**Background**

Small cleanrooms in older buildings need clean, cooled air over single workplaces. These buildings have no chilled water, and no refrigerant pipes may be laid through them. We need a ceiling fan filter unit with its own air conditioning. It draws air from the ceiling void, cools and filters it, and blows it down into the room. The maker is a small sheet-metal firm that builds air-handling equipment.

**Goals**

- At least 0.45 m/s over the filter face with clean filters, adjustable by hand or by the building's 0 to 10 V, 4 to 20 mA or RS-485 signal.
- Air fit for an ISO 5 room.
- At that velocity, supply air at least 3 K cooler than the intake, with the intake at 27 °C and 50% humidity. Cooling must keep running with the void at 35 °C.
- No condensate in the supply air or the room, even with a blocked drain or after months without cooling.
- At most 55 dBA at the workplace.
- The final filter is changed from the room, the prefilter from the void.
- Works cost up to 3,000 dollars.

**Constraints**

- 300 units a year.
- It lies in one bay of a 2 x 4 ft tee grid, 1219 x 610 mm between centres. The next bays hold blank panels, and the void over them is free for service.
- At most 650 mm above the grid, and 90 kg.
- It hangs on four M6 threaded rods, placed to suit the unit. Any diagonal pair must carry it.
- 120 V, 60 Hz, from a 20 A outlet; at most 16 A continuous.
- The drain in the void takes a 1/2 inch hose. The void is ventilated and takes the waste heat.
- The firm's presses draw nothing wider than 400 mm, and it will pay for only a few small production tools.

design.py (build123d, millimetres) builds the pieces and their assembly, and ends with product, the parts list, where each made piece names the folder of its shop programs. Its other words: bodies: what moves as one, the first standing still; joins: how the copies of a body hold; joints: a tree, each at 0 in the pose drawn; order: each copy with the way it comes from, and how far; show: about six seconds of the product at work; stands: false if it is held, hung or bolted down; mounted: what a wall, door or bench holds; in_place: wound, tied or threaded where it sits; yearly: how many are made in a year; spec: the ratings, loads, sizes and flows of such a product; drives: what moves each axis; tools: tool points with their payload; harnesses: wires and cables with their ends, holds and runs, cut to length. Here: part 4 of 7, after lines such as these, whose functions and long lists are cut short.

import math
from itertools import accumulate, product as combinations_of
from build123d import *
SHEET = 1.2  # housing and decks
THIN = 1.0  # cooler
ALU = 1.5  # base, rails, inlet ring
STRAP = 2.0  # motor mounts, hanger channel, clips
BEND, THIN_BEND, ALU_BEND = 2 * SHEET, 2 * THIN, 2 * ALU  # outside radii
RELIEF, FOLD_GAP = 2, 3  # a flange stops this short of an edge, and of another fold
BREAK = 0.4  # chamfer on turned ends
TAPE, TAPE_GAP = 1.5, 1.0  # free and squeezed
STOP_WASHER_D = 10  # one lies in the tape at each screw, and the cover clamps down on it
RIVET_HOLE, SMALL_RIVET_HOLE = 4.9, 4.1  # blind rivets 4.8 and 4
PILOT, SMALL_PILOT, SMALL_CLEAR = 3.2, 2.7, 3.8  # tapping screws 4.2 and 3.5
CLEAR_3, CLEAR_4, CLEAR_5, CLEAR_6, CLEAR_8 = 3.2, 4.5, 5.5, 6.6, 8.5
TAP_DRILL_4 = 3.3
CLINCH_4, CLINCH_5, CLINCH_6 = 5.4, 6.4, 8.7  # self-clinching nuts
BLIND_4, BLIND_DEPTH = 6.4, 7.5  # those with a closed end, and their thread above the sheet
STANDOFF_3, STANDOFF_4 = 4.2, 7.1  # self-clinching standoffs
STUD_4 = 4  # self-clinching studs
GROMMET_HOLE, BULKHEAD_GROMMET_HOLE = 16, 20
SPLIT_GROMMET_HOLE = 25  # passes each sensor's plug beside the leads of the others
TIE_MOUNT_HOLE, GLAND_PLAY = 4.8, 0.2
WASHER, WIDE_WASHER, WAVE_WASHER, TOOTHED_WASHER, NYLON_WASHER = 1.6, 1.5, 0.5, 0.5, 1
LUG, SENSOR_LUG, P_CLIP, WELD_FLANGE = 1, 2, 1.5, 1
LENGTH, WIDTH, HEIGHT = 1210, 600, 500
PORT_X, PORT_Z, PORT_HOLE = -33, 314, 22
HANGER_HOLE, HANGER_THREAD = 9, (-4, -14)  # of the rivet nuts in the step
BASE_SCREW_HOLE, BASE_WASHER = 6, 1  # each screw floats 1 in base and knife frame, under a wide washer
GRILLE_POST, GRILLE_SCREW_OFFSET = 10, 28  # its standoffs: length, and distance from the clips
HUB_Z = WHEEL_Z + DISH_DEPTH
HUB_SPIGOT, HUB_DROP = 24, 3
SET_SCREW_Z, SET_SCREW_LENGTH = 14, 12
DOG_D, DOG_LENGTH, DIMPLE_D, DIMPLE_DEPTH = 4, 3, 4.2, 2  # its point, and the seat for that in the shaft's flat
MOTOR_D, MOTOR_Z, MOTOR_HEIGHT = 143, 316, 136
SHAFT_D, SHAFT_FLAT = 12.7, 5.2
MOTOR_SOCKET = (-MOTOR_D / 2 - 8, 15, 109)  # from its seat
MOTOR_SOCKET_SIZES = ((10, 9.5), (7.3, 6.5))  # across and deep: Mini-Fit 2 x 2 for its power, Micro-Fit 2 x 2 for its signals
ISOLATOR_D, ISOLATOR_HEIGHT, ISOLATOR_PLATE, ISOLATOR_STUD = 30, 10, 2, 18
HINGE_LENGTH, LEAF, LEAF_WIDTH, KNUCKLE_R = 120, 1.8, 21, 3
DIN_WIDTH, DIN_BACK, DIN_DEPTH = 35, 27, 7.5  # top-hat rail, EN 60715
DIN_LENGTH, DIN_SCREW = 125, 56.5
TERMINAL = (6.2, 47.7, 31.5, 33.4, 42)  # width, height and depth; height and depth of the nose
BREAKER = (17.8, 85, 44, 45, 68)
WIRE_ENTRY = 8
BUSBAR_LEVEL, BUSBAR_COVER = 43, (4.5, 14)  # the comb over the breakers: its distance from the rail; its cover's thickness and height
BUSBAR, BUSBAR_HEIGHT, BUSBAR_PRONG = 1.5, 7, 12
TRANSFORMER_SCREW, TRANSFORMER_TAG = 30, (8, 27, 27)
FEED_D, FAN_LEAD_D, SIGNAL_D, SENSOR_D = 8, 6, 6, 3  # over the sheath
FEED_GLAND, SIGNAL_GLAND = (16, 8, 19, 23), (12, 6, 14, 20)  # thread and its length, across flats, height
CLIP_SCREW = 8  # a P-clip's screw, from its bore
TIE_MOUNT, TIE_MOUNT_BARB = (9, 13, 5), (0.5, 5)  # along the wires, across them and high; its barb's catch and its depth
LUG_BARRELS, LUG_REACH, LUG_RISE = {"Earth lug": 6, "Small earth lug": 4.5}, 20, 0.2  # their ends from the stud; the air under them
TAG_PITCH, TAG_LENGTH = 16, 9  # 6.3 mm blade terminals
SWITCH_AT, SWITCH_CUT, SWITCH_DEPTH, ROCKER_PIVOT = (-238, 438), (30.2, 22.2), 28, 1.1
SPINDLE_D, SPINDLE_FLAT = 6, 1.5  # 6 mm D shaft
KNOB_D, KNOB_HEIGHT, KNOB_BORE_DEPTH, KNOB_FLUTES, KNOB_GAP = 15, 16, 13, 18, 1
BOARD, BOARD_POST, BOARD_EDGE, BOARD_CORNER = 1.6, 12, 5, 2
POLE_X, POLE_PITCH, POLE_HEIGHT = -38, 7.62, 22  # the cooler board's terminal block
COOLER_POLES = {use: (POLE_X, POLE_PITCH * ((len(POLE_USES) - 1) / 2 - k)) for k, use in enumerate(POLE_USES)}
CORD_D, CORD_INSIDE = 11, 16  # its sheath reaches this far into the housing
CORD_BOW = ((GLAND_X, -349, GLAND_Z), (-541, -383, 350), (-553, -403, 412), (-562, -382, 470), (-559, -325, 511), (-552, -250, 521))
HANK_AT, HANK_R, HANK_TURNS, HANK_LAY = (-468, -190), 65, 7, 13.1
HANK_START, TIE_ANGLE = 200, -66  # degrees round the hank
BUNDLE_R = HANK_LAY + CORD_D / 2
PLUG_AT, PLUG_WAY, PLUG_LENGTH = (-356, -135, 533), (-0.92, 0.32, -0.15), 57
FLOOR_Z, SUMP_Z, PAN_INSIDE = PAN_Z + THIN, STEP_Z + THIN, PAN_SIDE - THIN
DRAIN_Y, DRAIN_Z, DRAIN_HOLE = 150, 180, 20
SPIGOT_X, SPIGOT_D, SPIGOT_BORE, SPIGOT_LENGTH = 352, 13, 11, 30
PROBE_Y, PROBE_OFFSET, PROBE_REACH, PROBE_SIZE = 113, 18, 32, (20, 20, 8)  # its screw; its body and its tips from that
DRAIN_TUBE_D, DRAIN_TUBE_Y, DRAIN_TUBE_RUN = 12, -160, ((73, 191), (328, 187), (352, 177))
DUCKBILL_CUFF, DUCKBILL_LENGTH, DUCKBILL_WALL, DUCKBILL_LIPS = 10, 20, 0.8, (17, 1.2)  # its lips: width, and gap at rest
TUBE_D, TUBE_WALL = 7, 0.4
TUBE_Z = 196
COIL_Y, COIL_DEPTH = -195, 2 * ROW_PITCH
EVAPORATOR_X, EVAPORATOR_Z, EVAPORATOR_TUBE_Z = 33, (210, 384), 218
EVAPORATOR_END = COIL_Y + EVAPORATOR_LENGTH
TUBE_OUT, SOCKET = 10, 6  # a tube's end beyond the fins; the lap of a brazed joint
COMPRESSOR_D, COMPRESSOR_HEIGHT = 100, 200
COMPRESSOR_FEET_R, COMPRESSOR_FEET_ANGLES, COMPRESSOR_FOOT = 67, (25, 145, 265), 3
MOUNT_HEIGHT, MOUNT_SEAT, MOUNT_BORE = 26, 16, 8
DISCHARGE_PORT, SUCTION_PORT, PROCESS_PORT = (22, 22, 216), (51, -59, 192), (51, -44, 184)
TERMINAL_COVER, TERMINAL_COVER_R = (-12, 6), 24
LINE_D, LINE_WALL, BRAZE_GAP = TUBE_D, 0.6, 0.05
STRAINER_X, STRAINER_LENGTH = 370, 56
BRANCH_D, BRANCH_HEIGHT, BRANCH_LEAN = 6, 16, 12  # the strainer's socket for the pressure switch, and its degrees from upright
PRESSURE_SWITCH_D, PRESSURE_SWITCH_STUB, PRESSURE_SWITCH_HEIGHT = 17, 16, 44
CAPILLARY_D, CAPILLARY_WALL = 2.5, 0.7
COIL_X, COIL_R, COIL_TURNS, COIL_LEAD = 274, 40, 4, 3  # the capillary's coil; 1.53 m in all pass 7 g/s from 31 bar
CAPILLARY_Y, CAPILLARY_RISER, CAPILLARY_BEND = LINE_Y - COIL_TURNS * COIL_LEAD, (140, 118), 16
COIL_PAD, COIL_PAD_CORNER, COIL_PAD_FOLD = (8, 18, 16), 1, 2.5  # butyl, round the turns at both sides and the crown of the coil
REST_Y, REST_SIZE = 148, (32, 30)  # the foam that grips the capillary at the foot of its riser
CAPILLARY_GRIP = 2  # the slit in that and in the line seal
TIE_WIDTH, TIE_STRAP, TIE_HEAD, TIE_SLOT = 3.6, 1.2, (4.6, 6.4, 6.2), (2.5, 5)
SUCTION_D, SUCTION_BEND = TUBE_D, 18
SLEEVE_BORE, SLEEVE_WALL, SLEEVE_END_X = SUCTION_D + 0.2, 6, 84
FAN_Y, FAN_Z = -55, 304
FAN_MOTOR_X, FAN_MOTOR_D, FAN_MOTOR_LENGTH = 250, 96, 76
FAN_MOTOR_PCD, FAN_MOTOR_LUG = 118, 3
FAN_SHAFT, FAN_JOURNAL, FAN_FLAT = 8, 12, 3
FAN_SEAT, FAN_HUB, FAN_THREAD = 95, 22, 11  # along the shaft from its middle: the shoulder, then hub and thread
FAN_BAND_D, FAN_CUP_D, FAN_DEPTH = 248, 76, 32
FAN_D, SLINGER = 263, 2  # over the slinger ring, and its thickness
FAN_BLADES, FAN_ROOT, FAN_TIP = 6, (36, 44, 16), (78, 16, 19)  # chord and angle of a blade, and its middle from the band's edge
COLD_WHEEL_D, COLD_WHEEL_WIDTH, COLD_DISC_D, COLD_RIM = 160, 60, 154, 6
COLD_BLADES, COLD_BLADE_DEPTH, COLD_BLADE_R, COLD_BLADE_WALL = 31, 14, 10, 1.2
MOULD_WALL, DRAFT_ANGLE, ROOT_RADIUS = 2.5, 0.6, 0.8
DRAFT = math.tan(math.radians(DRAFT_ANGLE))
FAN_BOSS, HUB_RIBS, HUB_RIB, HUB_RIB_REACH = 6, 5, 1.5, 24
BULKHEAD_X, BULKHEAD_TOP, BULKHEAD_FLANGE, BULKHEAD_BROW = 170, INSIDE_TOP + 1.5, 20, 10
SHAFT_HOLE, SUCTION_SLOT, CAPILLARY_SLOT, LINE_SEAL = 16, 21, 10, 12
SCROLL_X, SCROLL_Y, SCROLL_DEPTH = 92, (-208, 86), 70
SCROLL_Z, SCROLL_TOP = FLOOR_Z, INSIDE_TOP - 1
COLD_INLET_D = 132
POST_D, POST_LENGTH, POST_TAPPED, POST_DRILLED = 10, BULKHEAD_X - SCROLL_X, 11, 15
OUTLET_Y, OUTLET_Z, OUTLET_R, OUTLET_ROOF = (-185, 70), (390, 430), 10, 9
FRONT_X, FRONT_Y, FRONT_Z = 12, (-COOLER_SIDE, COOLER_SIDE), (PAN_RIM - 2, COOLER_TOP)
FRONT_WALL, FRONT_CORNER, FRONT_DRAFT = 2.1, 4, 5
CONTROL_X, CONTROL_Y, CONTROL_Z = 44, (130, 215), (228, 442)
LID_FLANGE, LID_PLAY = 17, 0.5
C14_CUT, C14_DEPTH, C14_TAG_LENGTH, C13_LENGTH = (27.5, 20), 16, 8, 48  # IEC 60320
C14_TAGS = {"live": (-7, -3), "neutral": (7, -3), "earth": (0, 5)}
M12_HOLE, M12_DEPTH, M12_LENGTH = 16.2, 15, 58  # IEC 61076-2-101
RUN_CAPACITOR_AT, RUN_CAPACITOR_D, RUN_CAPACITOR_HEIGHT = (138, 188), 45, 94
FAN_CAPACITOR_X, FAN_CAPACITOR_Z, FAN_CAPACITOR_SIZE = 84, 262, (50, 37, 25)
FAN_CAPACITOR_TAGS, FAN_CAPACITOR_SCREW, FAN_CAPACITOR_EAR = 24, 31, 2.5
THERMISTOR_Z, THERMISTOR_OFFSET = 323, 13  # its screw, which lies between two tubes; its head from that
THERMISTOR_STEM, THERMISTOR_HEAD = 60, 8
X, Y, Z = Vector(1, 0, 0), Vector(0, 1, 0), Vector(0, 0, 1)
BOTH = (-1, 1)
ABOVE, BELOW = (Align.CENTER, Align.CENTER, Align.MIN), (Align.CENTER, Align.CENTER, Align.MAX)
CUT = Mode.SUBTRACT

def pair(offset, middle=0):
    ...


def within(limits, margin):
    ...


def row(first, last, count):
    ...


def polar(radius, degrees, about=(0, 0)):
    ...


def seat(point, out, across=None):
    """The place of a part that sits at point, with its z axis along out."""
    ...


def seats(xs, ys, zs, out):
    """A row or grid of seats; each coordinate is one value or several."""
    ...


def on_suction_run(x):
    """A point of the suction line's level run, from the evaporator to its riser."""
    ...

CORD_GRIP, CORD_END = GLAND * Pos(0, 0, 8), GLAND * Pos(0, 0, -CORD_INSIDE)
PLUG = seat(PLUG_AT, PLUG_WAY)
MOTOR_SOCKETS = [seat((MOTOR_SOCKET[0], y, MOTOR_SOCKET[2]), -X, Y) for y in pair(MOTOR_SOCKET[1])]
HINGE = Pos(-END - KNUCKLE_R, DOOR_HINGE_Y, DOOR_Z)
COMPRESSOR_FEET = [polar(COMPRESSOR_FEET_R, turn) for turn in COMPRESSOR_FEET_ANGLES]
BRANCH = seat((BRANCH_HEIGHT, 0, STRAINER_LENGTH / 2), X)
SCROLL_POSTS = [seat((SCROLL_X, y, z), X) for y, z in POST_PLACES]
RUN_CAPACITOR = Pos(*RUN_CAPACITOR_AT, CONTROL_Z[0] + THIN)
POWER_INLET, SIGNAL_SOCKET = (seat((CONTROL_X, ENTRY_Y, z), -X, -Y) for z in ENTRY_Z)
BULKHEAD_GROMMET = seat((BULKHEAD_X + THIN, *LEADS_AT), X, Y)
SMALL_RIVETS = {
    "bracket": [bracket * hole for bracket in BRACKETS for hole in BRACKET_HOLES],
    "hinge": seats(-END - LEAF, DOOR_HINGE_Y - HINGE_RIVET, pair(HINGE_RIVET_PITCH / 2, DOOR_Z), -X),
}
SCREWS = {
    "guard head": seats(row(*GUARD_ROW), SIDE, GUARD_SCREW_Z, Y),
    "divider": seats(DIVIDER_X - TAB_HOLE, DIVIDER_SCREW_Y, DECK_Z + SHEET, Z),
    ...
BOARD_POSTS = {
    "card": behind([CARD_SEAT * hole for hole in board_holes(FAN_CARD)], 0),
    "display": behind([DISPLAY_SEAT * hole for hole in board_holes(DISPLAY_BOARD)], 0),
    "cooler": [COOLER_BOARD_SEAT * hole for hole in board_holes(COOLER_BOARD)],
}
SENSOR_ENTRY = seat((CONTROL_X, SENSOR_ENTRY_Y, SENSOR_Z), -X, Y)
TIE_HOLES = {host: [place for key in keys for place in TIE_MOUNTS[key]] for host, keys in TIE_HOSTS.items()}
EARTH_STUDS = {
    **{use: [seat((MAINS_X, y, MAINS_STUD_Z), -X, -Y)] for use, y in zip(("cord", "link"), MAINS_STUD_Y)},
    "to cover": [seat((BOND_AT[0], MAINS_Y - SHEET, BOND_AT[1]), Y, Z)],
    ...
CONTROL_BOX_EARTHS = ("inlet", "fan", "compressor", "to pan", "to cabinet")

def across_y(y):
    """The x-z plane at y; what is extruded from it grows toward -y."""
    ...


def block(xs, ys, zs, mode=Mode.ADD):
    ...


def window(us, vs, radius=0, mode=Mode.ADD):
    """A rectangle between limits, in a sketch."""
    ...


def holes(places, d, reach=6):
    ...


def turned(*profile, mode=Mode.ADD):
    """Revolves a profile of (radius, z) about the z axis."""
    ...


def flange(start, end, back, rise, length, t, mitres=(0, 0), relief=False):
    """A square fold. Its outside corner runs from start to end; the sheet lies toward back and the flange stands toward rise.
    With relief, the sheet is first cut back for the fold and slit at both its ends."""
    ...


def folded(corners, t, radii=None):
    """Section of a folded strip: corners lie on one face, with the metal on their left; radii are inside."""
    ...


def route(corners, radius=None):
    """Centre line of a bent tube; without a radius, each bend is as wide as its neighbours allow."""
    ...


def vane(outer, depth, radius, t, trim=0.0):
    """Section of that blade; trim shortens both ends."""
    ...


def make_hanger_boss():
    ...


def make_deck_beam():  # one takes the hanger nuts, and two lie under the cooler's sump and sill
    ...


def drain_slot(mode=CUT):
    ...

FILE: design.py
def make_scroll_plate():
    with BuildPart() as plate:
        with BuildSketch(Plane.YZ.offset(SCROLL_X)):
            window(SCROLL_Y, (SCROLL_Z, SCROLL_TOP), 2)
            window(OUTLET_Y, OUTLET_Z, OUTLET_R, CUT)
            with Locations((FAN_Y, FAN_Z)):
                Circle(COLD_INLET_D / 2, mode=CUT)
            drain_slot()
        extrude(amount=-THIN)
        holes(SCROLL_POSTS, CLEAR_4)
    return plate.part


def make_scroll_post():
    core = TAP_DRILL_4 / 2
    with BuildPart() as post:
        turned((2, 0), (POST_D / 2 - BREAK, 0), (POST_D / 2, BREAK), (POST_D / 2, POST_LENGTH / 2), (0, POST_LENGTH / 2),
               (0, POST_DRILLED), (core, POST_DRILLED - 1), (core, POST_TAPPED), (2, POST_TAPPED))  # M4
        mirror(about=Plane.XY.offset(POST_LENGTH / 2))
    return post.part


def make_outlet_duct():
    """Lies on the evaporator and leads the cold air to the front cover."""
    with BuildPart() as duct:
        with BuildSketch(Plane.YZ.offset(FRONT_X + FRONT_WALL)):
            window((COIL_Y, EVAPORATOR_END), (EVAPORATOR_Z[1], OUTLET_Z[1] + OUTLET_ROOF))
            window(OUTLET_Y, OUTLET_Z, OUTLET_R, CUT)
        extrude(amount=SCROLL_X - THIN - FRONT_X - FRONT_WALL)
    return duct.part


def make_line_seal():
    """A saddle on the pan's floor: the lines are pressed into it, and it shuts the bulkhead's slots under them."""
    top, suction = CONTROL_Z[0] - FOLD_GAP, on_suction_run(BULKHEAD_X - LINE_SEAL / 2)
    with BuildPart() as seal:
        with BuildSketch(Plane.YZ.offset(BULKHEAD_X)):
            window((SCROLL_Y[1], CAPILLARY_Y + CAPILLARY_SLOT), (FLOOR_Z, top))
            with Locations((suction.Y, suction.Z)):
                Circle(SLEEVE_BORE / 2 + SLEEVE_WALL, mode=CUT)
            with Locations((CAPILLARY_Y, top)):
                SlotCenterToCenter(2 * (top - TUBE_Z), CAPILLARY_GRIP, rotation=90, mode=CUT)
        extrude(amount=-LINE_SEAL)
    return seal.part


def make_capillary_rest():
    """With the line seal, it keeps the modes of the capillary's tail over 70 Hz, clear of blower, fan and compressor."""
    width, height = REST_SIZE
    with BuildPart() as rest:
        with BuildSketch(Plane.XZ):
            window(pair(width / 2), (0, height))
            with Locations((0, height)):
                SlotCenterToCenter(2 * (FLOOR_Z + height - TUBE_Z), CAPILLARY_GRIP, rotation=90, mode=CUT)
        extrude(amount=LINE_SEAL)
    return rest.part


def fan_hub():
    """A ribbed boss on a patch of the disc."""
    with BuildPart() as rib:
        with BuildSketch(Plane.YZ):
            Trapezoid(HUB_RIB, FAN_HUB, 90 - DRAFT_ANGLE, align=(Align.CENTER, Align.MIN))
        extrude(amount=HUB_RIB_REACH + 1)
        split(bisect_by=Plane((HUB_RIB_REACH, 0, 0), z_dir=-X - Z))
    with BuildPart() as hub:
        Cylinder(HUB_RIB_REACH + 2, MOULD_WALL, align=ABOVE)
        Cone(FAN_BOSS + DRAFT * FAN_HUB, FAN_BOSS, FAN_HUB, align=ABOVE)
        fillet(hub.faces().filter_by(Plane.XY).sort_by(Axis.Z)[1].inner_wires().edges(), ROOT_RADIUS)
        with PolarLocations(0, HUB_RIBS, start_angle=180):
            add(rib.part)
    return hub.part


def flatted_bore(way):
    """Fits the shaft at its shoulder, and has its draft toward the nut."""
    with BuildSketch() as bore:
        Circle(FAN_SHAFT / 2 + 0.05)
        window((FAN_FLAT + 0.05, FAN_SHAFT), pair(FAN_SHAFT), mode=CUT)
    extrude(bore.sketch, FAN_HUB + 1, way * Z, taper=-DRAFT_ANGLE, mode=CUT)


def make_evaporator_wheel():
    """The rim lies outside the disc, so that a mould of two halves frees the blades."""
    r, disc, top, rim = COLD_WHEEL_D / 2, COLD_DISC_D / 2, COLD_WHEEL_WIDTH, COLD_WHEEL_WIDTH - COLD_RIM
    with BuildPart() as blade:
        for z in (1, top - 0.5):
            with BuildSketch(Plane.XY.offset(z)):
                add(vane(r - 1, COLD_BLADE_DEPTH, COLD_BLADE_R, COLD_BLADE_WALL + 2 * DRAFT * (top - z), DRAFT * z))
        loft()
    with BuildPart() as wheel:
        Cylinder(r + MOULD_WALL, MOULD_WALL, align=ABOVE)
        with PolarLocations(0, COLD_BLADES):
            add(blade.part)
        fillet(wheel.faces().filter_by(Plane.XY).sort_by(Axis.Z)[1].inner_wires().edges(), ROOT_RADIUS)
        add(fan_hub())
        turned((disc + DRAFT * rim + 0.1, rim - 1), (r - 0.2, rim - 1), (r, top), (disc + DRAFT * top + 0.2, top))
        turned((disc, 0), (COLD_WHEEL_D, 0), (COLD_WHEEL_D, rim), (disc + DRAFT * rim, rim), mode=CUT)
        flatted_bore(1)
    return wheel.part


def blade_sections(chord_share, above, below):
    """Root and tip of what lies between two heights from the middle surface of a fan blade."""
    sections = []
    for radius, (chord, pitch, middle) in ((FAN_CUP_D / 2 - 8, FAN_ROOT), (FAN_BAND_D / 2 + 2, FAN_TIP)):
        y, z = polar(chord_share * chord / 2, pitch)
        with BuildSketch(Plane.YZ.offset(radius)) as section:
            with Locations((0, -middle)):
                Polygon((-y, -z - below), (y, z - below), (y, z + above), (-y, above - z), align=None)
        sections.append(section.sketch)
    return sections


def blade_shadow():
    """The room behind one blade, where cup and band take their draft from the other half of the mould."""
    cup, band, reach = FAN_CUP_D / 2, FAN_BAND_D / 2 - MOULD_WALL, FAN_DEPTH + 1
    with BuildPart() as shadow:
        loft(blade_sections(1.06, 0, 2 * FAN_DEPTH))
        turned((cup, 0), (band, 0), (band + DRAFT * reach, -reach), (cup - DRAFT * reach, -reach), mode=Mode.INTERSECT)
    return shadow.part


def make_condenser_fan():
    """Blows toward -z when it turns anticlockwise; the lip of its band is the slinger ring."""
    band, cup, depth, wall, lean = FAN_BAND_D / 2, FAN_CUP_D / 2, FAN_DEPTH, MOULD_WALL, DRAFT * FAN_DEPTH
    shadow = blade_shadow()
    with BuildPart() as blade:
        loft(blade_sections(1, wall / 2, wall / 2))
        turned((cup - 1, 0), (band - 1, 0), (band - 1, -depth), (cup - 1, -depth), mode=Mode.INTERSECT)
    with BuildPart() as fan:
        turned((0, 0), (cup, 0), (cup + lean, -depth), (cup - wall, -depth), (cup - wall - lean, -wall), (0, -wall))
        for level, radius in ((-1, 1.5 * wall), (-2, wall / 2)):
            fillet(fan.faces().filter_by(Plane.XY).sort_by(Axis.Z)[level].edges(), radius)
        add(fan_hub(), rotation=(180, 0, 0))
        turned((band - wall, 0), (band, 0), (band + lean, SLINGER - depth), (FAN_D / 2, SLINGER - depth),
               (FAN_D / 2, -depth), (band - wall - lean, -depth))
        with PolarLocations(0, FAN_BLADES):
            add(shadow, mode=CUT)
            add(blade.part)
        skins = fan.faces().filter_by(GeomType.BSPLINE).sort_by(SortBy.AREA)[-2 * FAN_BLADES:]
        on_cup_or_band = fan.faces().filter_by(GeomType.CONE).edges()
        fillet([edge for edge in skins.edges() if edge in on_cup_or_band], ROOT_RADIUS)
        flatted_bore(-1)
    return fan.part


def make_control_box():
    (y, lip), (low, high) = CONTROL_Y, CONTROL_Z
    xs, zs = within((CONTROL_X, BULKHEAD_X), THIN_BEND), within(CONTROL_Z, THIN_BEND)
    with BuildPart() as box:
        block(xs, (y, y + THIN), zs)
        for x, back in ((CONTROL_X, X), (BULKHEAD_X, -X)):
            flange((x, y, zs[0]), (x, y, zs[1]), back, Y, lip - y, THIN)
        for z, back in ((low, Z), (high, -Z)):
            flange((xs[0], y, z), (xs[1], y, z), back, Y, lip - y, THIN)
        holes(SCREWS["control box"] + SCREWS["control lid"] + SCREWS["fan capacitor"] + SCREWS["tray probe"], PILOT)
        holes(BOARD_POSTS["cooler"], STANDOFF_3)
        holes([place for key in CONTROL_BOX_EARTHS for place in EARTH_STUDS[key]], STUD_4)
        with Locations(POWER_INLET):
            Box(*C14_CUT, 4 * THIN, mode=CUT)
        holes([SIGNAL_SOCKET], M12_HOLE)
        holes([RUN_CAPACITOR], CLEAR_8)
        holes([SENSOR_ENTRY], SPLIT_GROMMET_HOLE)
        holes(TIE_HOLES["Control box"], TIE_MOUNT_HOLE)
        holes([BULKHEAD_GROMMET], BULKHEAD_GROMMET_HOLE)
    return box.part


def make_control_lid():
    """Slides over the control box from the front, in behind the bulkhead's flange."""
    face, front = CONTROL_Y[1] + THIN_BEND, CONTROL_X - THIN
    low, high = CONTROL_Z[0] - LID_PLAY - THIN, CONTROL_Z[1] + THIN
    xs, zs = within((front, BULKHEAD_X), THIN_BEND), within((low, high), THIN_BEND)
    with BuildPart() as lid:
        block(xs, (face - THIN, face), zs)
        flange((front, face, zs[0]), (front, face, zs[1]), X, -Y, LID_FLANGE, THIN)
        for z, back in ((low, Z), (high, -Z)):
            flange((xs[0], face, z), (xs[1], face, z), back, -Y, LID_FLANGE, THIN)
        holes(SCREWS["control lid"], CLEAR_4)
    return lid.part


# ---------------------------------------------------------------- bought units

def make_blower_motor():
    r = MOTOR_D / 2
    with BuildPart() as motor:
        turned((0, -6), (22, -6), (26, 0), (r - 5, 0), (r, 5), (r, 88), (r - 2, 88), (r - 2, 91), (r, 91),
               (r, MOTOR_HEIGHT - 4), (r - 4, MOTOR_HEIGHT), (0, MOTOR_HEIGHT))
        block((MOTOR_SOCKET[0], 8 - r), pair(2 * MOTOR_SOCKET[1]), pair(9, MOTOR_SOCKET[2]))
        for socket, (across, deep) in zip(MOTOR_SOCKETS, MOTOR_SOCKET_SIZES):
            with Locations(socket):
                Box(across, across, deep, align=BELOW, mode=CUT)
        with Locations((0, 0, -6)):
            Cylinder(SHAFT_D / 2 + 0.04, 86, align=ABOVE, mode=CUT)
    return motor.part


def make_blower_shaft():
    tip = HUB_Z - HUB_DROP - MOTOR_Z
    with BuildPart() as shaft:
        turned((0, tip), (SHAFT_D / 2 - 0.8, tip), (SHAFT_D / 2, tip + 0.8), (SHAFT_D / 2, 80), (0, 80))
        block((SHAFT_FLAT, SHAFT_D), pair(SHAFT_D), (tip, tip + 70), CUT)
        holes([seat((SHAFT_FLAT, 0, HUB_Z + SET_SCREW_Z - MOTOR_Z), X)], DIMPLE_D, DIMPLE_DEPTH)  # sets the wheel's height
    return shaft.part


def make_fan_motor():
    with BuildPart() as motor:
        Cylinder(FAN_MOTOR_D / 2, FAN_MOTOR_LENGTH)
        fillet(motor.edges().filter_by(GeomType.CIRCLE), 8)
        Cylinder(15, FAN_MOTOR_LENGTH + 12)  # bearing seats
        with BuildSketch():
            Circle(FAN_MOTOR_D / 2 + 3)
            with PolarLocations(FAN_MOTOR_PCD / 2 - 6, 4, start_angle=45):
                RectangleRounded(28, 16, 5)
            with PolarLocations(FAN_MOTOR_PCD / 2, 4, start_angle=45):
                Circle(CLEAR_4 / 2, mode=CUT)
        extrude(amount=-FAN_MOTOR_LUG)
        Hole(FAN_JOURNAL / 2 + 0.05)
    return motor.part


def make_fan_shaft():
    with BuildPart() as shaft:
        Cylinder(FAN_JOURNAL / 2, 2 * FAN_SEAT)
        Cylinder(FAN_SHAFT / 2, 2 * (FAN_SEAT + FAN_HUB - 1))
        Cylinder(3, 2 * (FAN_SEAT + FAN_HUB + FAN_THREAD))  # M6 at both ends
        for way in BOTH:
            block((FAN_FLAT, FAN_SHAFT), pair(FAN_SHAFT), (way * FAN_SEAT, way * (FAN_SEAT + FAN_HUB - 1)), CUT)
    return shaft.part


def make_compressor():
    with BuildPart() as accumulator:
        turned((0, 50), (8, 50), (24, 66), (24, 162), (8, 178), (5, 178), (5, SUCTION_PORT[2]), (0, SUCTION_PORT[2]))
    with BuildPart() as compressor:
        with Locations((0, 0, -8)):
            Cylinder(COMPRESSOR_D / 2, COMPRESSOR_HEIGHT + 8, align=ABOVE)
        fillet(compressor.edges().filter_by(GeomType.CIRCLE), 7)
        with Locations((0, 0, COMPRESSOR_HEIGHT - 28)):
            Cylinder(COMPRESSOR_D / 2 + 1.5, 4)  # girth weld
        with BuildSketch():
            for foot in COMPRESSOR_FEET:
                SlotCenterPoint((foot[0] / 2, foot[1] / 2), foot, 28)
            with Locations(*COMPRESSOR_FEET):
                Circle(8, mode=CUT)
        extrude(amount=COMPRESSOR_FOOT)
        with Locations((*TERMINAL_COVER, COMPRESSOR_HEIGHT)):
            Cylinder(TERMINAL_COVER_R, 26, align=ABOVE)  # over the terminals and the overload protector
        with Locations(SUCTION_PORT[:2]):
            add(accumulator.part)
        with BuildSketch(Plane.XY.offset(54)):
            with Locations(SUCTION_PORT[:2]):
                Circle(6)
        sweep(path=route([(*SUCTION_PORT[:2], 54), (*SUCTION_PORT[:2], 26), (0, 0, 26)], 16))
        with BuildSketch(Plane.XY.offset(125)):
            SlotCenterPoint((SUCTION_PORT[0] / 2, SUCTION_PORT[1] / 2), SUCTION_PORT[:2], 20)  # the accumulator's stay
        extrude(amount=14)
        with Locations(SUCTION_PORT):
            Cylinder(SUCTION_D / 2 + BRAZE_GAP, SOCKET, align=BELOW, mode=CUT)
            Cylinder(SUCTION_D / 2 - TUBE_WALL, 30, align=BELOW, mode=CUT)
        for port in (DISCHARGE_PORT, PROCESS_PORT):
            with Locations(port):
                Cylinder(LINE_D / 2 + 1, 20, align=BELOW)
                Cylinder(LINE_D / 2 + BRAZE_GAP, SOCKET, align=BELOW, mode=CUT)
                Cylinder(LINE_D / 2 - LINE_WALL, 30, align=BELOW, mode=CUT)
    return compressor.part


def make_compressor_mount():
    """Its conical head is worked through the compressor's foot before the sleeve goes in."""
    bore, top = MOUNT_BORE / 2, MOUNT_SEAT + COMPRESSOR_FOOT
    with BuildPart() as mount:
        turned((bore, 0), (13, 0), (13, MOUNT_SEAT), (8, MOUNT_SEAT), (8, top), (10.5, top), (7, MOUNT_HEIGHT), (bore, MOUNT_HEIGHT))
    return mount.part


def make_strainer():
    inlet, outlet, length = LINE_D / 2 + BRAZE_GAP, CAPILLARY_D / 2 + BRAZE_GAP, STRAINER_LENGTH
    with BuildPart() as strainer:
        turned((0, 0), (inlet + 0.8, 0), (inlet + 0.8, SOCKET), (7, 12), (7, length - 14), (outlet + 1, length - SOCKET),
               (outlet + 1, length), (0, length))
        with Locations(BRANCH):
            Cylinder(BRANCH_D / 2 + 1, BRANCH_HEIGHT, align=BELOW)
            Cylinder(BRANCH_D / 2 + BRAZE_GAP, SOCKET, align=BELOW, mode=CUT)
            Cylinder(BRANCH_D / 2 - LINE_WALL, BRANCH_HEIGHT, align=BELOW, mode=CUT)
        turned((0, 0), (inlet, 0), (inlet, SOCKET + 1), (6.2, 12.5), (6.2, length - 14.5), (outlet, length - SOCKET - 1),
               (outlet, length), (0, length), mode=CUT)
    return strainer.part


def make_pressure_switch():
    """Its contact lies in the coil circuit of the compressor's relay."""
    stub, bore, r = BRANCH_D / 2, BRANCH_D / 2 - LINE_WALL, PRESSURE_SWITCH_D / 2
    foot, top = PRESSURE_SWITCH_STUB, PRESSURE_SWITCH_HEIGHT
    with BuildPart() as switch:
        turned((bore, -SOCKET), (stub, -SOCKET), (stub, foot), (r, foot + 2), (r, foot + 10), (r - 1, foot + 10), (r - 1, top),
               (0, top), (0, foot + 2), (bore, foot + 2))
    return switch.part


def make_coil_pad():
    """Folded over the turns, which sink into it; it holds them apart and damps them."""
    thick, wide, high = COIL_PAD
    with BuildPart() as putty:
        with BuildSketch():
            window(pair(thick / 2), pair(wide / 2), COIL_PAD_CORNER)
        extrude(amount=high / 2, both=True)
        with BuildSketch(across_y(wide / 2 - COIL_PAD_FOLD)):
            with Locations((-COIL_R, 0)):
                Circle(COIL_R + CAPILLARY_GRIP / 2)
                Circle(COIL_R - CAPILLARY_GRIP / 2, mode=CUT)
        extrude(amount=wide, mode=CUT)
    return putty.part


def make_coil_tie():  # round a pad and an arm of the stay
    xs, ys = pair(COIL_PAD[0] / 2), (-COIL_PAD[1] / 2, COIL_PAD[1] / 2 + STRAP)
    with BuildPart() as tie:
        with BuildSketch():
            window(within(xs, -TIE_STRAP), within(ys, -TIE_STRAP), TIE_STRAP)
            window(xs, ys, mode=CUT)
        extrude(amount=TIE_WIDTH / 2, both=True)
        with Locations((xs[0] - TIE_HEAD[0] / 2, 0)):
            Box(*TIE_HEAD)
    return tie.part


def make_duckbill():
    """A waterless trap: water runs out between its lips, and suction draws them shut."""
    width, gap = DUCKBILL_LIPS
    with BuildPart() as valve:
        for wall, mode in ((DUCKBILL_WALL, Mode.ADD), (0, CUT)):
            with BuildSketch():
                Circle(DRAIN_TUBE_D / 2 + wall)
            with BuildSketch(Plane.XY.offset(DUCKBILL_LENGTH)):
                Ellipse(width / 2 + wall, gap / 2 + wall)
            loft(mode=mode)
            Cylinder(DRAIN_TUBE_D / 2 + wall, DUCKBILL_CUFF, align=BELOW, mode=mode)
    return valve.part

def make_isolator():
    with BuildPart() as rubber:
        with Locations((0, 0, ISOLATOR_HEIGHT / 2)):
            Cylinder(ISOLATOR_D / 2, ISOLATOR_HEIGHT - 2 * ISOLATOR_PLATE)
    return rubber.part


def make_isolator_foot():
    with BuildPart() as plate:
        Cylinder(ISOLATOR_D / 2 - 0.3, ISOLATOR_PLATE, align=ABOVE)
        Cylinder(3, ISOLATOR_STUD, align=BELOW)  # M6
        chamfer(plate.edges().sort_by(Axis.Z)[0], 0.7)
    return plate.part


def make_isolator_head():
    with BuildPart() as plate:
        mirror(make_isolator_foot(), Plane.XY.offset(ISOLATOR_HEIGHT / 2))
    return plate.part


def make_run_capacitor():
    with BuildPart() as capacitor:
        Cylinder(RUN_CAPACITOR_D / 2, RUN_CAPACITOR_HEIGHT, align=ABOVE)
        fillet(capacitor.edges().filter_by(GeomType.CIRCLE), 1)
        Cylinder(4, 10, align=BELOW)
        with Locations(*[(x, 0, RUN_CAPACITOR_HEIGHT) for x in pair(TAG_PITCH / 2)]):
            Box(6.3, 0.8, TAG_LENGTH, align=ABOVE)
    return capacitor.part


def make_fan_capacitor():
    with BuildPart() as capacitor:
        Box(*FAN_CAPACITOR_SIZE, align=ABOVE)
        with BuildSketch():
            window((20, 37), pair(6), 4)
            with Locations((FAN_CAPACITOR_SCREW, 0)):
                Circle(2.15, mode=CUT)
        extrude(amount=FAN_CAPACITOR_EAR)
        with Locations(*[(x, 0, FAN_CAPACITOR_SIZE[2]) for x in pair(FAN_CAPACITOR_TAGS / 2)]):
            Box(6.3, 0.8, TAG_LENGTH, align=ABOVE)
    return capacitor.part


def sensor_lug(reach, width):
    with BuildSketch() as lug:
        window((-6, reach), pair(width / 2), 4)
        Circle(2.15, mode=CUT)
    extrude(lug.sketch, SENSOR_LUG)


def make_thermistor():
    """Its stem lies ahead of the evaporator, in return air that has not yet been cooled."""
    with BuildPart() as probe:
        sensor_lug(THERMISTOR_OFFSET, 12)
        with Locations(seat((THERMISTOR_OFFSET, 0, THERMISTOR_HEAD / 2), X, Y)):
            Box(THERMISTOR_HEAD, THERMISTOR_HEAD, THERMISTOR_HEAD)
            Cylinder(3, THERMISTOR_STEM, align=ABOVE)
    return probe.part


def make_level_probe():
    """Water that reaches both its pins stops the compressor."""
    with BuildPart() as probe:
        sensor_lug(PROBE_OFFSET, 12)
        with Locations((PROBE_OFFSET, 0)):
            Box(*PROBE_SIZE, align=ABOVE)
        with Locations(*seats(pair(5, PROBE_OFFSET), 0, PROBE_SIZE[2] - 3, -Y)):
            Cylinder(1, PROBE_REACH, align=ABOVE)
    return probe.part


def make_drain_spigot():  # the fitter's 1/2 inch hose leads from it to a drain
    r, bore, tip = SPIGOT_D / 2, SPIGOT_BORE / 2, SPIGOT_LENGTH
    barbs = [point for z in (tip - 18, tip - 12, tip - 6) for point in ((r - 0.3, z), (r + 0.4, z))]
    with BuildPart() as spigot:
        turned((bore, -THIN), (r, -THIN), (r, 0), (r + 1.5, 0), (r + 1.5, 3), (r - 0.3, 3), *barbs, (r - 0.3, tip), (bore, tip))
    return spigot.part


def coupler_face(play):
    """The keyed outline of a C13 connector, in a sketch."""
    x, y = 11.5 + play, 7.7 + play
    Polygon((-x, -y), (x, -y), (x, y - 5), (x - 5, y), (5 - x, y), (-x, y - 5), align=None)


def make_power_inlet():  # IEC 60320 C14; its pins are left off
    with BuildPart() as inlet:
        Box(31, 24, 3, align=ABOVE)
        Box(C14_CUT[0] - 0.3, C14_CUT[1] - 0.3, C14_DEPTH, align=BELOW)
        with BuildSketch(Plane.XZ):  # snap wedges
            end = C14_CUT[0] / 2 - 0.2
            Polygon((end, -THIN), (end, -9), (end + 0.75, -THIN - 0.4), align=None)
            mirror(about=Plane.YZ)
        extrude(amount=4, both=True)
        with BuildSketch(Plane.XY.offset(3)):
            coupler_face(0.4)
        extrude(amount=-17, mode=CUT)
        with Locations(*[(*tag, -C14_DEPTH) for tag in C14_TAGS.values()]):
            Box(0.8, 6.3, C14_TAG_LENGTH, align=BELOW)
    return inlet.part


def make_feed_plug():  # IEC 60320 C13
    with BuildPart() as plug:
        with BuildSketch(Plane.XY.offset(3)):
            coupler_face(0.35)
        extrude(amount=-16.5)
        with BuildSketch(Plane.XY.offset(3)):
            RectangleRounded(30, 21, 4)
        extrude(amount=30)
        turned((0, 33), (8, 33), (5.5, C13_LENGTH), (0, C13_LENGTH))
    return plug.part


def make_signal_socket():  # M12, A-coded; it goes in from behind the panel
    with BuildPart() as socket:
        turned((0, -M12_DEPTH), (7, -M12_DEPTH), (7, -THIN - 4), (10, -THIN - 4), (10, -THIN), (8, -THIN), (8, 10), (6, 10), (6, 1), (0, 1))
    return socket.part


def make_signal_plug():
    with BuildPart() as plug:
        turned((0, 2), (6, 2), (6, 10), (10, 10), (10, 22), (9, 23), (9, 46), (5, M12_LENGTH), (0, M12_LENGTH))
    return plug.part


def make_frost_sensor():
    """Snaps over the suction line where it leaves the evaporator."""
    r = SUCTION_D / 2
    with BuildPart() as sensor:
        with BuildSketch(Plane.YZ):
            Circle(r + 1.2)
            window(pair(3), (r, r + 6), 1.5)
            Circle(r, mode=CUT)
            Polygon((0, 3), (-SUCTION_D, -SUCTION_D), (SUCTION_D, -SUCTION_D), align=None, mode=CUT)  # mouth and lead-in
        extrude(amount=10, both=True)
    return sensor.part


def make_transformer():
    across, tip, height = TRANSFORMER_TAG
    with BuildPart() as transformer:
        Box(72, 20, THIN, align=ABOVE)
        Box(48, 18, 41, align=ABOVE)
        with Locations((0, 0, 21)):
            Box(31, 40, 24)
        with Locations(*[(x, 0, height) for x in pair(across)]):
            Box(4.8, 2 * tip, 0.8)
        holes(seats(pair(TRANSFORMER_SCREW), 0, 0, Z), CLEAR_4)
    return transformer.part


def make_top_hat_rail():
    brim, back, under = DIN_WIDTH / 2, DIN_BACK / 2, DIN_DEPTH - THIN
    with BuildPart() as rail:
        with BuildSketch(Plane.YZ):
            add(folded([(-brim, under), (-back, under), (-back, 0), (back, 0), (back, under), (brim, under)], THIN, [0.8] * 4))
        extrude(amount=DIN_LENGTH / 2, both=True)
        holes(seats(pair(DIN_SCREW), 0, 0, Z), CLEAR_4)
    return rail.part


def clamp_level(size):
    return DIN_DEPTH + 0.55 * size[2]


def rail_device(size, poles=1, mouth=0):
    """A case that hooks over the top-hat rail; with a mouth, each pole has a screw clamp at both ends."""
    pitch, height, depth, nose, front = size
    sides = pair(poles * pitch / 2)
    with BuildPart() as case:
        block(sides, pair(height / 2), (2, DIN_DEPTH + depth))
        block(sides, pair(nose / 2), (2, DIN_DEPTH + front))
        block(sides, pair(DIN_WIDTH / 2 - 1.5), (0, DIN_DEPTH), CUT)
        block(sides, pair(DIN_WIDTH / 2 + 0.1), (DIN_DEPTH - THIN - 0.1, DIN_DEPTH), CUT)
        if mouth:
            with Locations((0, 0, clamp_level(size))):
                with GridLocations(pitch, height, poles, 2):
                    Box(mouth, 2 * WIRE_ENTRY, 9, mode=CUT)
            with Locations((0, 0, DIN_DEPTH + depth - 4)):
                with GridLocations(pitch, height - 3 * WIRE_ENTRY, poles, 2):
                    Cylinder(0.45 * mouth, front, align=ABOVE, mode=CUT)
    return case.part


def terminal_bar(poles):
    """The copper that joins all clamps of a terminal, with their screws."""
    pitch, height, *_ = TERMINAL
    with BuildPart() as bar:
        with Locations((0, 0, clamp_level(TERMINAL))):
            Box(poles * pitch - 2, height - 2 * WIRE_ENTRY, 4)
            with GridLocations(pitch, height - 3 * WIRE_ENTRY, poles, 2):
                Cylinder(1.5, 13, align=ABOVE)
    return bar.part


def terminal_case(poles):
    with BuildPart() as case:
        add(rail_device(TERMINAL, poles, TERMINAL[0] - 2))
        add(terminal_bar(poles), mode=CUT)
    return case.part


def make_breaker():
    with BuildPart() as breaker:
        add(rail_device(BREAKER, mouth=9))
        with Locations(Pos(0, -4, DIN_DEPTH + BREAKER[4]) * Rot(35, 0, 0)):
            Box(12, 4, 10)  # the toggle, switched on
        with Locations((0, -BREAKER[1] / 2, BUSBAR_LEVEL)):
            Box(BUSBAR_PRONG + 1, 2 * WIRE_ENTRY, BUSBAR, mode=CUT)  # the upper screw also clamps a busbar
    return breaker.part


def make_busbar():  # the forks of its prongs are left off
    """Feeds the three breakers from one wire."""
    with BuildPart() as comb:
        with BuildSketch(Plane.XZ):
            with Locations((0, BUSBAR_COVER[1] / 2)):
                Rectangle(2 * BREAKER[0] + BUSBAR_PRONG, BUSBAR_HEIGHT)
            for x in row(*pair(BREAKER[0]), 3):
                window(pair(BUSBAR_PRONG / 2, x), (-WIRE_ENTRY, BUSBAR_COVER[1] / 2))
        extrude(amount=BUSBAR / 2, both=True)
    return comb.part


def make_busbar_cover():
    with BuildPart() as cover:
        Box(3 * BREAKER[0], *BUSBAR_COVER, align=ABOVE)
        add(make_busbar(), mode=CUT)
    return cover.part


def make_board_terminal():
    length = POLE_PITCH * len(COOLER_POLES)
    with BuildPart() as terminal:
        block(pair(4.3), pair(length / 2 + 1), (0, 12))
        block(pair(6.25), pair(length / 2), (12, POLE_HEIGHT))
        holes([Pos(0, y, POLE_HEIGHT) for _, y in COOLER_POLES.values()], 3.5)
    return terminal.part


def make_main_switch():
    with BuildPart() as switch:
        Box(SWITCH_CUT[0] + 2, SWITCH_CUT[1] + 3, 2.2, align=ABOVE)
        Box(SWITCH_CUT[0] - 0.3, SWITCH_CUT[1] - 0.3, SWITCH_DEPTH, align=BELOW)
        with BuildSketch(Plane.XZ):  # snap wedges
            end = SWITCH_CUT[0] / 2 - 0.2
            Polygon((end, -SHEET), (end, -11), (end + 0.75, -SHEET - 0.4), align=None)
            mirror(about=Plane.YZ)
        extrude(amount=5, both=True)
        block(pair(14), pair(10.2), (-6, 3), CUT)
        holes(seats(0, 0, ROCKER_PIVOT, Y), 1.3, 10.7)
        with Locations(*[(x, 0, -SWITCH_DEPTH) for x in pair(TAG_PITCH / 2)]):
            Box(0.8, 6.3, TAG_LENGTH, align=BELOW)
    return switch.part


def make_switch_rocker():
    with BuildPart() as rocker:
        with BuildSketch(Plane.XZ):
            Polygon((-13, -2.5), (13, 1), (12.5, 6), (0, 2.6), (-13.3, 2.5), align=None)
        extrude(amount=10.1, both=True)
        with Locations(seat((0, 0, ROCKER_PIVOT), Y)):
            Cylinder(0.6, 21.3)
    return rocker.part


def make_speed_pot():
    with BuildPart() as pot:
        Box(10, 11, 7, align=ABOVE)
        holes([Pos(0, 0, 7)], SPINDLE_D + 0.1, 5)
    return pot.part


def make_speed_spindle():
    r, tip = SPINDLE_D / 2, BOARD_POST + KNOB_GAP + KNOB_BORE_DEPTH
    with BuildPart() as spindle:
        turned((0, 2), (r, 2), (r, tip - BREAK), (r - BREAK, tip), (0, tip))
        block(pair(r), (SPINDLE_FLAT, r), (tip - KNOB_BORE_DEPTH, tip), CUT)
    return spindle.part


def make_speed_knob():
    """Its pointer and the flat of its bore lie toward +y."""
    r = KNOB_D / 2
    with BuildPart() as knob:
        Cylinder(r, KNOB_HEIGHT, align=ABOVE)
        chamfer(knob.edges().sort_by(Axis.Z)[-1], 0.8)
        with BuildSketch(Plane.XY.offset(3)):
            with PolarLocations(r + 0.25, KNOB_FLUTES):
                Circle(0.9)
        extrude(amount=KNOB_HEIGHT, mode=CUT)
        with BuildSketch():
            Circle(SPINDLE_D / 2)
            window(pair(r), (SPINDLE_FLAT, r), mode=CUT)
        extrude(amount=KNOB_BORE_DEPTH, mode=CUT)
        block(pair(0.6), (SPINDLE_FLAT, r), pair(0.4, KNOB_HEIGHT), CUT)
    return knob.part


def hinge_leaf(way, knuckles):
    length = HINGE_LENGTH / 5
    with BuildPart() as leaf:
        block((KNUCKLE_R - LEAF, KNUCKLE_R), (way * (KNUCKLE_R + 0.3), way * LEAF_WIDTH), pair(HINGE_LENGTH / 2))
        for k in knuckles:
            block((KNUCKLE_R - LEAF, KNUCKLE_R - 0.1), (0, way * 4), pair(length / 2 - 0.1, k * length))
            with Locations((0, 0, k * length)):
                Cylinder(KNUCKLE_R - 0.1, length - 0.2)
    return leaf.part


def make_fixed_leaf():
    with BuildPart() as leaf:
        add(hinge_leaf(-1, (-2, 0, 2)))
        Cylinder(1.2, HINGE_LENGTH - 1)  # pin
        holes([HINGE.inverse() * place for place in SMALL_RIVETS["hinge"]], SMALL_RIVET_HOLE)
    return leaf.part


def make_door_leaf():
    with BuildPart() as leaf:
        add(hinge_leaf(1, BOTH))
        Cylinder(1.25, HINGE_LENGTH, mode=CUT)
    return leaf.part


def make_plug():  # NEMA 5-20P; the face is on z = 0
    with BuildPart() as plug:
        turned((0, 0), (17, 0), (18.5, 1.5), (18.5, 16), (17.5, 17), (17.5, 33), (15, 41), (9, 46), (7.5, PLUG_LENGTH), (0, PLUG_LENGTH))
        with Locations((0, 0, 25)):
            with PolarLocations(18.5, 12):
                Cylinder(2, 14, mode=CUT)  # grip flutes
    return plug.part


def make_plug_contacts():
    with BuildPart() as contacts:
        with Locations((6.35, 3)):
            Box(1.5, 6.35, 17, align=BELOW)
        with Locations((-7.5, 3)):
            Box(6.35, 1.5, 17, align=BELOW)
        with Locations((0, -8.9)):
            Cylinder(2.4, 20.6, align=BELOW)
    return contacts.part


def cord_corners():
    """Each turn of the hank is an octagon, rounded, that lies a little further round the bundle."""
    hank = []
    for turn in range(45, 360 * HANK_TURNS - HANK_START, 45):
        out, up = polar(HANK_LAY, -turn / HANK_TURNS)
        hank.append((*polar((HANK_R + out) / math.cos(math.pi / 8), HANK_START - turn, HANK_AT), HEIGHT + BUNDLE_R + up))
    return [CORD_GRIP.position, *CORD_BOW, *hank, *[(PLUG * Pos(0, 0, z)).position for z in (PLUG_LENGTH + 18, PLUG_LENGTH)]]


def make_mains_cord():
    with BuildPart() as cord:
        with BuildSketch(Plane(CORD_GRIP)) as section:
            Circle(CORD_D / 2)
        sweep(section.sketch, route(cord_corners()))
        extrude(section.sketch, -(CORD_GRIP.position - CORD_END.position).length)
    return cord.part


def make_cord_tie():
    with BuildPart() as tie:
        with BuildSketch(Plane.XZ):
            Circle(BUNDLE_R + 1)
            window(pair(BUNDLE_R), (-BUNDLE_R - 1, -BUNDLE_R), mode=CUT)
            with Locations((0, 0.5)):
                Ellipse(BUNDLE_R, BUNDLE_R - 0.5, mode=CUT)
        extrude(amount=1.8, both=True)
        block((-BUNDLE_R - 5, -BUNDLE_R - 0.5), pair(3), pair(3))  # ratchet head
    return tie.part


def hexagon(across_flats, z, height):
    with BuildSketch(Plane.XY.offset(z)) as flats:
        RegularPolygon(across_flats / 2, 6, major_radius=False)
    extrude(flats.sketch, height)


def make_gland():
    with BuildPart() as gland:
        turned((0, -8), (10, -8), (10, 0), (12, 0), (12, 19), (10.8, 23.5), (7.5, 27), (0, 27))
        hexagon(25, 0, 6.5)
        hexagon(25, 7.5, 10)
        Cylinder(CORD_D / 2, 60, mode=CUT)
    return gland.part


def small_gland(size, bore):
    d, length, across_flats, height = size
    r = across_flats / 2 - 0.5
    with BuildPart() as gland:
        turned((0, -length), (d / 2, -length), (d / 2, 0), (r, 0), (r, height - 6), (r - 1, height - 2.5),
               (bore / 2 + 1.5, height), (0, height))
        hexagon(across_flats, 0, 5)
        hexagon(across_flats, 6, height - 14)
        Cylinder(bore / 2, 2 * height, mode=CUT)
    return gland.part


def make_feed_gland():
    return small_gland(FEED_GLAND, FEED_D)


def make_signal_gland():
    """Its contact spring earths the cable's screen all round."""
    return small_gland(SIGNAL_GLAND, SIGNAL_D)


def make_hole_plug():
    r = PORT_HOLE / 2
    with BuildPart() as plug:
        turned((0, 1.5), (r + 1, 1.4), (r + 2.25, 0.8), (r + 2.25, 0), (r - 0.05, 0), (r - 0.05, -SHEET), (r + 0.4, -SHEET - 0.6),
               (r - 0.6, -9), (r - 1.3, -9), (r - 1.3, 0), (0, 0))
        with Locations((0, 0, -0.8)):
            with PolarLocations(r, 6):
                Box(6, 2, 9, align=BELOW, mode=CUT)
    return plug.part


def make_drain_plug():
    r = DRAIN_HOLE / 2
    with BuildPart() as plug:
        turned((0, 2.5), (r + 2, 2.5), (r + 3.5, 1), (r + 3.5, 0), (r, 0), (r, -THIN), (r + 0.8, -THIN), (r - 1, -3), (0, -3))
    return plug.part


def grommet(hole, bore, panel):
    with BuildPart() as ring:
        r = hole / 2
        turned((bore / 2, 2), (r + 1, 2), (r + 2, 1), (r + 2, 0), (r, 0), (r, -panel), (r + 1.5, -panel),
               (r - 0.5, -panel - 3), (bore / 2, -panel - 3))
    return ring.part


def make_grommet():
    return grommet(GROMMET_HOLE, 12, THIN)


def make_split_grommet():  # its slit is left off
    return grommet(SPLIT_GROMMET_HOLE, 14, THIN)


def make_bulkhead_grommet():
    return grommet(BULKHEAD_GROMMET_HOLE, 15, 2 * THIN)


def p_clip(bore):
    r, screw = bore / 2 + P_CLIP, bore / 2 + CLIP_SCREW
    with BuildPart() as clip:
        with BuildSketch(Plane.YZ):
            window((0, screw + 6), (0, P_CLIP))
            with Locations((0, r)):
                Circle(r)
                Circle(bore / 2 - 0.05, mode=CUT)
        extrude(amount=5, both=True)
        holes([Pos(0, screw)], CLEAR_4)
    return clip.part


def make_tie_mount():
    """A saddle for a cable tie, on a split dart that snaps into a hole."""
    r, (catch, depth) = TIE_MOUNT_HOLE / 2 - 0.05, TIE_MOUNT_BARB
    with BuildPart() as mount:
        turned((0, 0), (r, 0), (r, -SHEET), (r + catch, -SHEET - 0.1), (r - 1, -depth), (0, -depth))
        Box(3 * catch, 2 * TIE_MOUNT_HOLE, depth, align=BELOW, mode=CUT)
        Box(*TIE_MOUNT, align=ABOVE)
        with Locations((0, 0, TIE_MOUNT[2] / 2)):
            Box(TIE_SLOT[1], TIE_MOUNT[1], TIE_SLOT[0], mode=CUT)
    return mount.part


def ring_lug(barrel):
    with BuildPart() as lug:
        with BuildSketch():
            Circle(4.5)
            window((0, 10), pair(barrel / 2 - 0.5))
            Circle(2.15, mode=CUT)
        extrude(amount=LUG)
        with Locations(seat((LUG_REACH, 0, barrel / 2 + LUG_RISE), -X)):
            Cylinder(barrel / 2, 12, align=ABOVE)
    return lug.part


def make_earth_lug():
    return ring_lug(LUG_BARRELS["Earth lug"])


def make_small_earth_lug():
    return ring_lug(LUG_BARRELS["Small earth lug"])


# ---------------------------------------------------------------- fasteners

def pan_screw(d, length, head, height, point=0.0):
    with BuildPart() as screw:
        tip = [(0.1 * d, -length), (d / 2, point - length)] if point else [(0.38 * d, -length), (d / 2, 0.12 * d - length)]
        turned((0, -length), *tip, (d / 2, 0), (head / 2, 0), (head / 2, 0.5 * height),
               (0.44 * head, 0.8 * height), (0.31 * head, height), (0, height))
        with Locations((0, 0, height)):
            Box(0.5 * head, 0.12 * head, height, mode=CUT)
            Box(0.12 * head, 0.5 * head, height, mode=CUT)
    return screw.part


def button_screw(d, length, head, height, key):
    with BuildPart() as screw:
        turned((0, -length), (0.38 * d, -length), (d / 2, 0.12 * d - length), (d / 2, 0), (head / 2, 0), (head / 2, 0.15 * height),
               (0.45 * head, 0.4 * height), (0.34 * head, 0.77 * height), (0.2 * head, height), (0, height))
        with BuildSketch(Plane.XY.offset(0.4 * height)):
            RegularPolygon(key / 2, 6, major_radius=False)
        extrude(amount=height, mode=CUT)
    return screw.part


def make_band_bolt():
    with BuildPart() as bolt:
        Cylinder(3, 25, align=BELOW)
        hexagon(10, 0, 4)
    return bolt.part


def make_set_screw():
    with BuildPart() as screw:
        Cylinder(3, SET_SCREW_LENGTH - DOG_LENGTH, align=BELOW)
        chamfer(screw.edges().sort_by(Axis.Z)[0], 0.6)
        Cylinder(DOG_D / 2, SET_SCREW_LENGTH, align=BELOW)
        with BuildSketch():
            RegularPolygon(1.5, 6, major_radius=False)
        extrude(amount=-3, mode=CUT)
    return screw.part


def make_thumb_screw():
    with BuildPart() as screw:
        turned((0, -10), (1.6, -10), (2, -9.6), (2, 0), (4, 0), (4, 6), (8, 6), (8, 9), (7.5, 9.5), (0, 9.5))
    return screw.part


def nut(d, across_flats, height, collar=0.0):
    with BuildPart() as body:
        hexagon(across_flats, 0, height)
        if collar:
            Cylinder(0.45 * across_flats, height + collar, align=ABOVE)
        Cylinder(d / 2, 4 * height, mode=CUT)
    return body.part


def sleeve(bore, outside, height):
    with BuildPart() as ring:
        Cylinder(outside / 2, height, align=ABOVE)
        Cylinder(bore / 2, height, align=ABOVE, mode=CUT)
    return ring.part


def make_toothed_washer():  # pressed flat
    with BuildPart() as washer:
        add(sleeve(4.3, 8, TOOTHED_WASHER))
        with PolarLocations(4, 11):
            Box(2, 0.5, 2, mode=CUT)
    return washer.part


def clinch_nut(d, shank, body, height):
    with BuildPart() as insert:
        turned((d / 2, -0.9), (shank / 2, -0.9), (shank / 2, 0), (body / 2, 0), (body / 2, height), (d / 2, height))
    return insert.part


def make_blind_nut():
    """Its closed end keeps the plenum's unfiltered air from the screw's thread, and so from the room."""
    r, top = BLIND_4 / 2, BLIND_DEPTH + 2.5
    with BuildPart() as insert:
        turned((2, -1), (r, -1), (r, 0), (4, 0), (4, 3.2), (2.9, 3.2), (2.9, top), (0, top), (0, BLIND_DEPTH), (2, BLIND_DEPTH))
    return insert.part


def stud(d, length):
    with BuildPart() as pin:
        turned((0, 0), (d / 2, 0), (d / 2, length - 0.1 * d), (0.4 * d, length), (0, length))
    return pin.part


def weld_stud(d, length):
    with BuildPart() as pin:
        add(stud(d, length))
        Cylinder(d / 2 + 0.75, WELD_FLANGE, align=ABOVE)
    return pin.part


def blind_rivet(d, head, crown, grip):
    """As set, with the broken mandrel in its bore."""
    with BuildPart() as rivet:
        turned((0, 0.3 * crown), (0.3 * d, 0.3 * crown), (0.3 * d, crown), (0.33 * head, 0.8 * crown), (head / 2, 0.35 * crown),
               (head / 2, 0), (d / 2, 0), (d / 2, -grip), (0.66 * d, -grip), (0.73 * d, -grip - 0.4 * d), (0.5 * d, -grip - d),
               (0.3 * d, -grip - 1.3 * d), (0, -grip - 1.3 * d))
    return rivet.part


def make_hanger_nut():
    """As set; its closed end keeps the plenum tight."""
    r, grip, (first, last) = HANGER_HOLE / 2, 2 * SHEET, HANGER_THREAD
    with BuildPart() as insert:
        turned((3.6, 1.5), (6.5, 1.5), (6.5, 0), (r, 0), (r, -grip), (6, -grip), (6, first), (r, first), (r, last - 3), (0, last - 3),
               (0, last), (3, last), (3, first), (3.6, first))
    return insert.part


# ---------------------------------------------------------------- assembly

if __name__ == "__main__":
    rivet, small_rivet = blind_rivet(4.8, 10.1, 2, 2 * SHEET), blind_rivet(4, 8.4, 1.7, 2 * ALU)
    tapping_screw, rail_screw = pan_screw(4.2, 9.5, 8, 3.5, 3.4), pan_screw(3.5, 9.5, 6.6, 2.9, 2.8)
    screw_3, screw_4, screw_5 = pan_screw(3, 6, 5.6, 2.4), pan_screw(4, 10, 8, 3.1), pan_screw(5, 10, 9.5, 3.7)
    cover_screw, filler_screw = button_screw(4, 10, 7.6, 2.2, 2.5), button_screw(5, 10, 9.5, 2.75, 3)
    clinch_4, clinch_5, clinch_6 = clinch_nut(4, CLINCH_4, 7.9, 2), clinch_nut(5, CLINCH_5, 8.7, 2), clinch_nut(6, CLINCH_6, 11, 4)
    ear_screw, blind_nut, mount_sleeve = pan_screw(4, 6, 8, 3.1), make_blind_nut(), sleeve(6.2, MOUNT_BORE, MOUNT_HEIGHT)
    nut_4, channel_nut, nut_6 = nut(4, 7, 3.2), nut(4, 7, 3.2, 1.8), nut(6, 10, 5.2, 1.8)
    washer_6, wide_washer, base_washer = sleeve(6.4, 12, WASHER), sleeve(6.4, 20, WIDE_WASHER), sleeve(4.3, 12, BASE_WASHER)
    stop_washer, toothed_washer = sleeve(5.3, STOP_WASHER_D, TAPE_GAP), make_toothed_washer()
    wave_washer, port_washer = sleeve(5.3, 10, WAVE_WASHER), sleeve(5.3, 10, NYLON_WASHER)
    board_post, grille_post = sleeve(3, STANDOFF_3, BOARD_POST), sleeve(4, STANDOFF_4, GRILLE_POST)
    channel_stud, earth_stud, compressor_stud = stud(4, 10), stud(4, 12), weld_stud(6, 40)
    hanger_boss, hanger_nut, deck_beam = make_hanger_boss(), make_hanger_nut(), make_deck_beam()
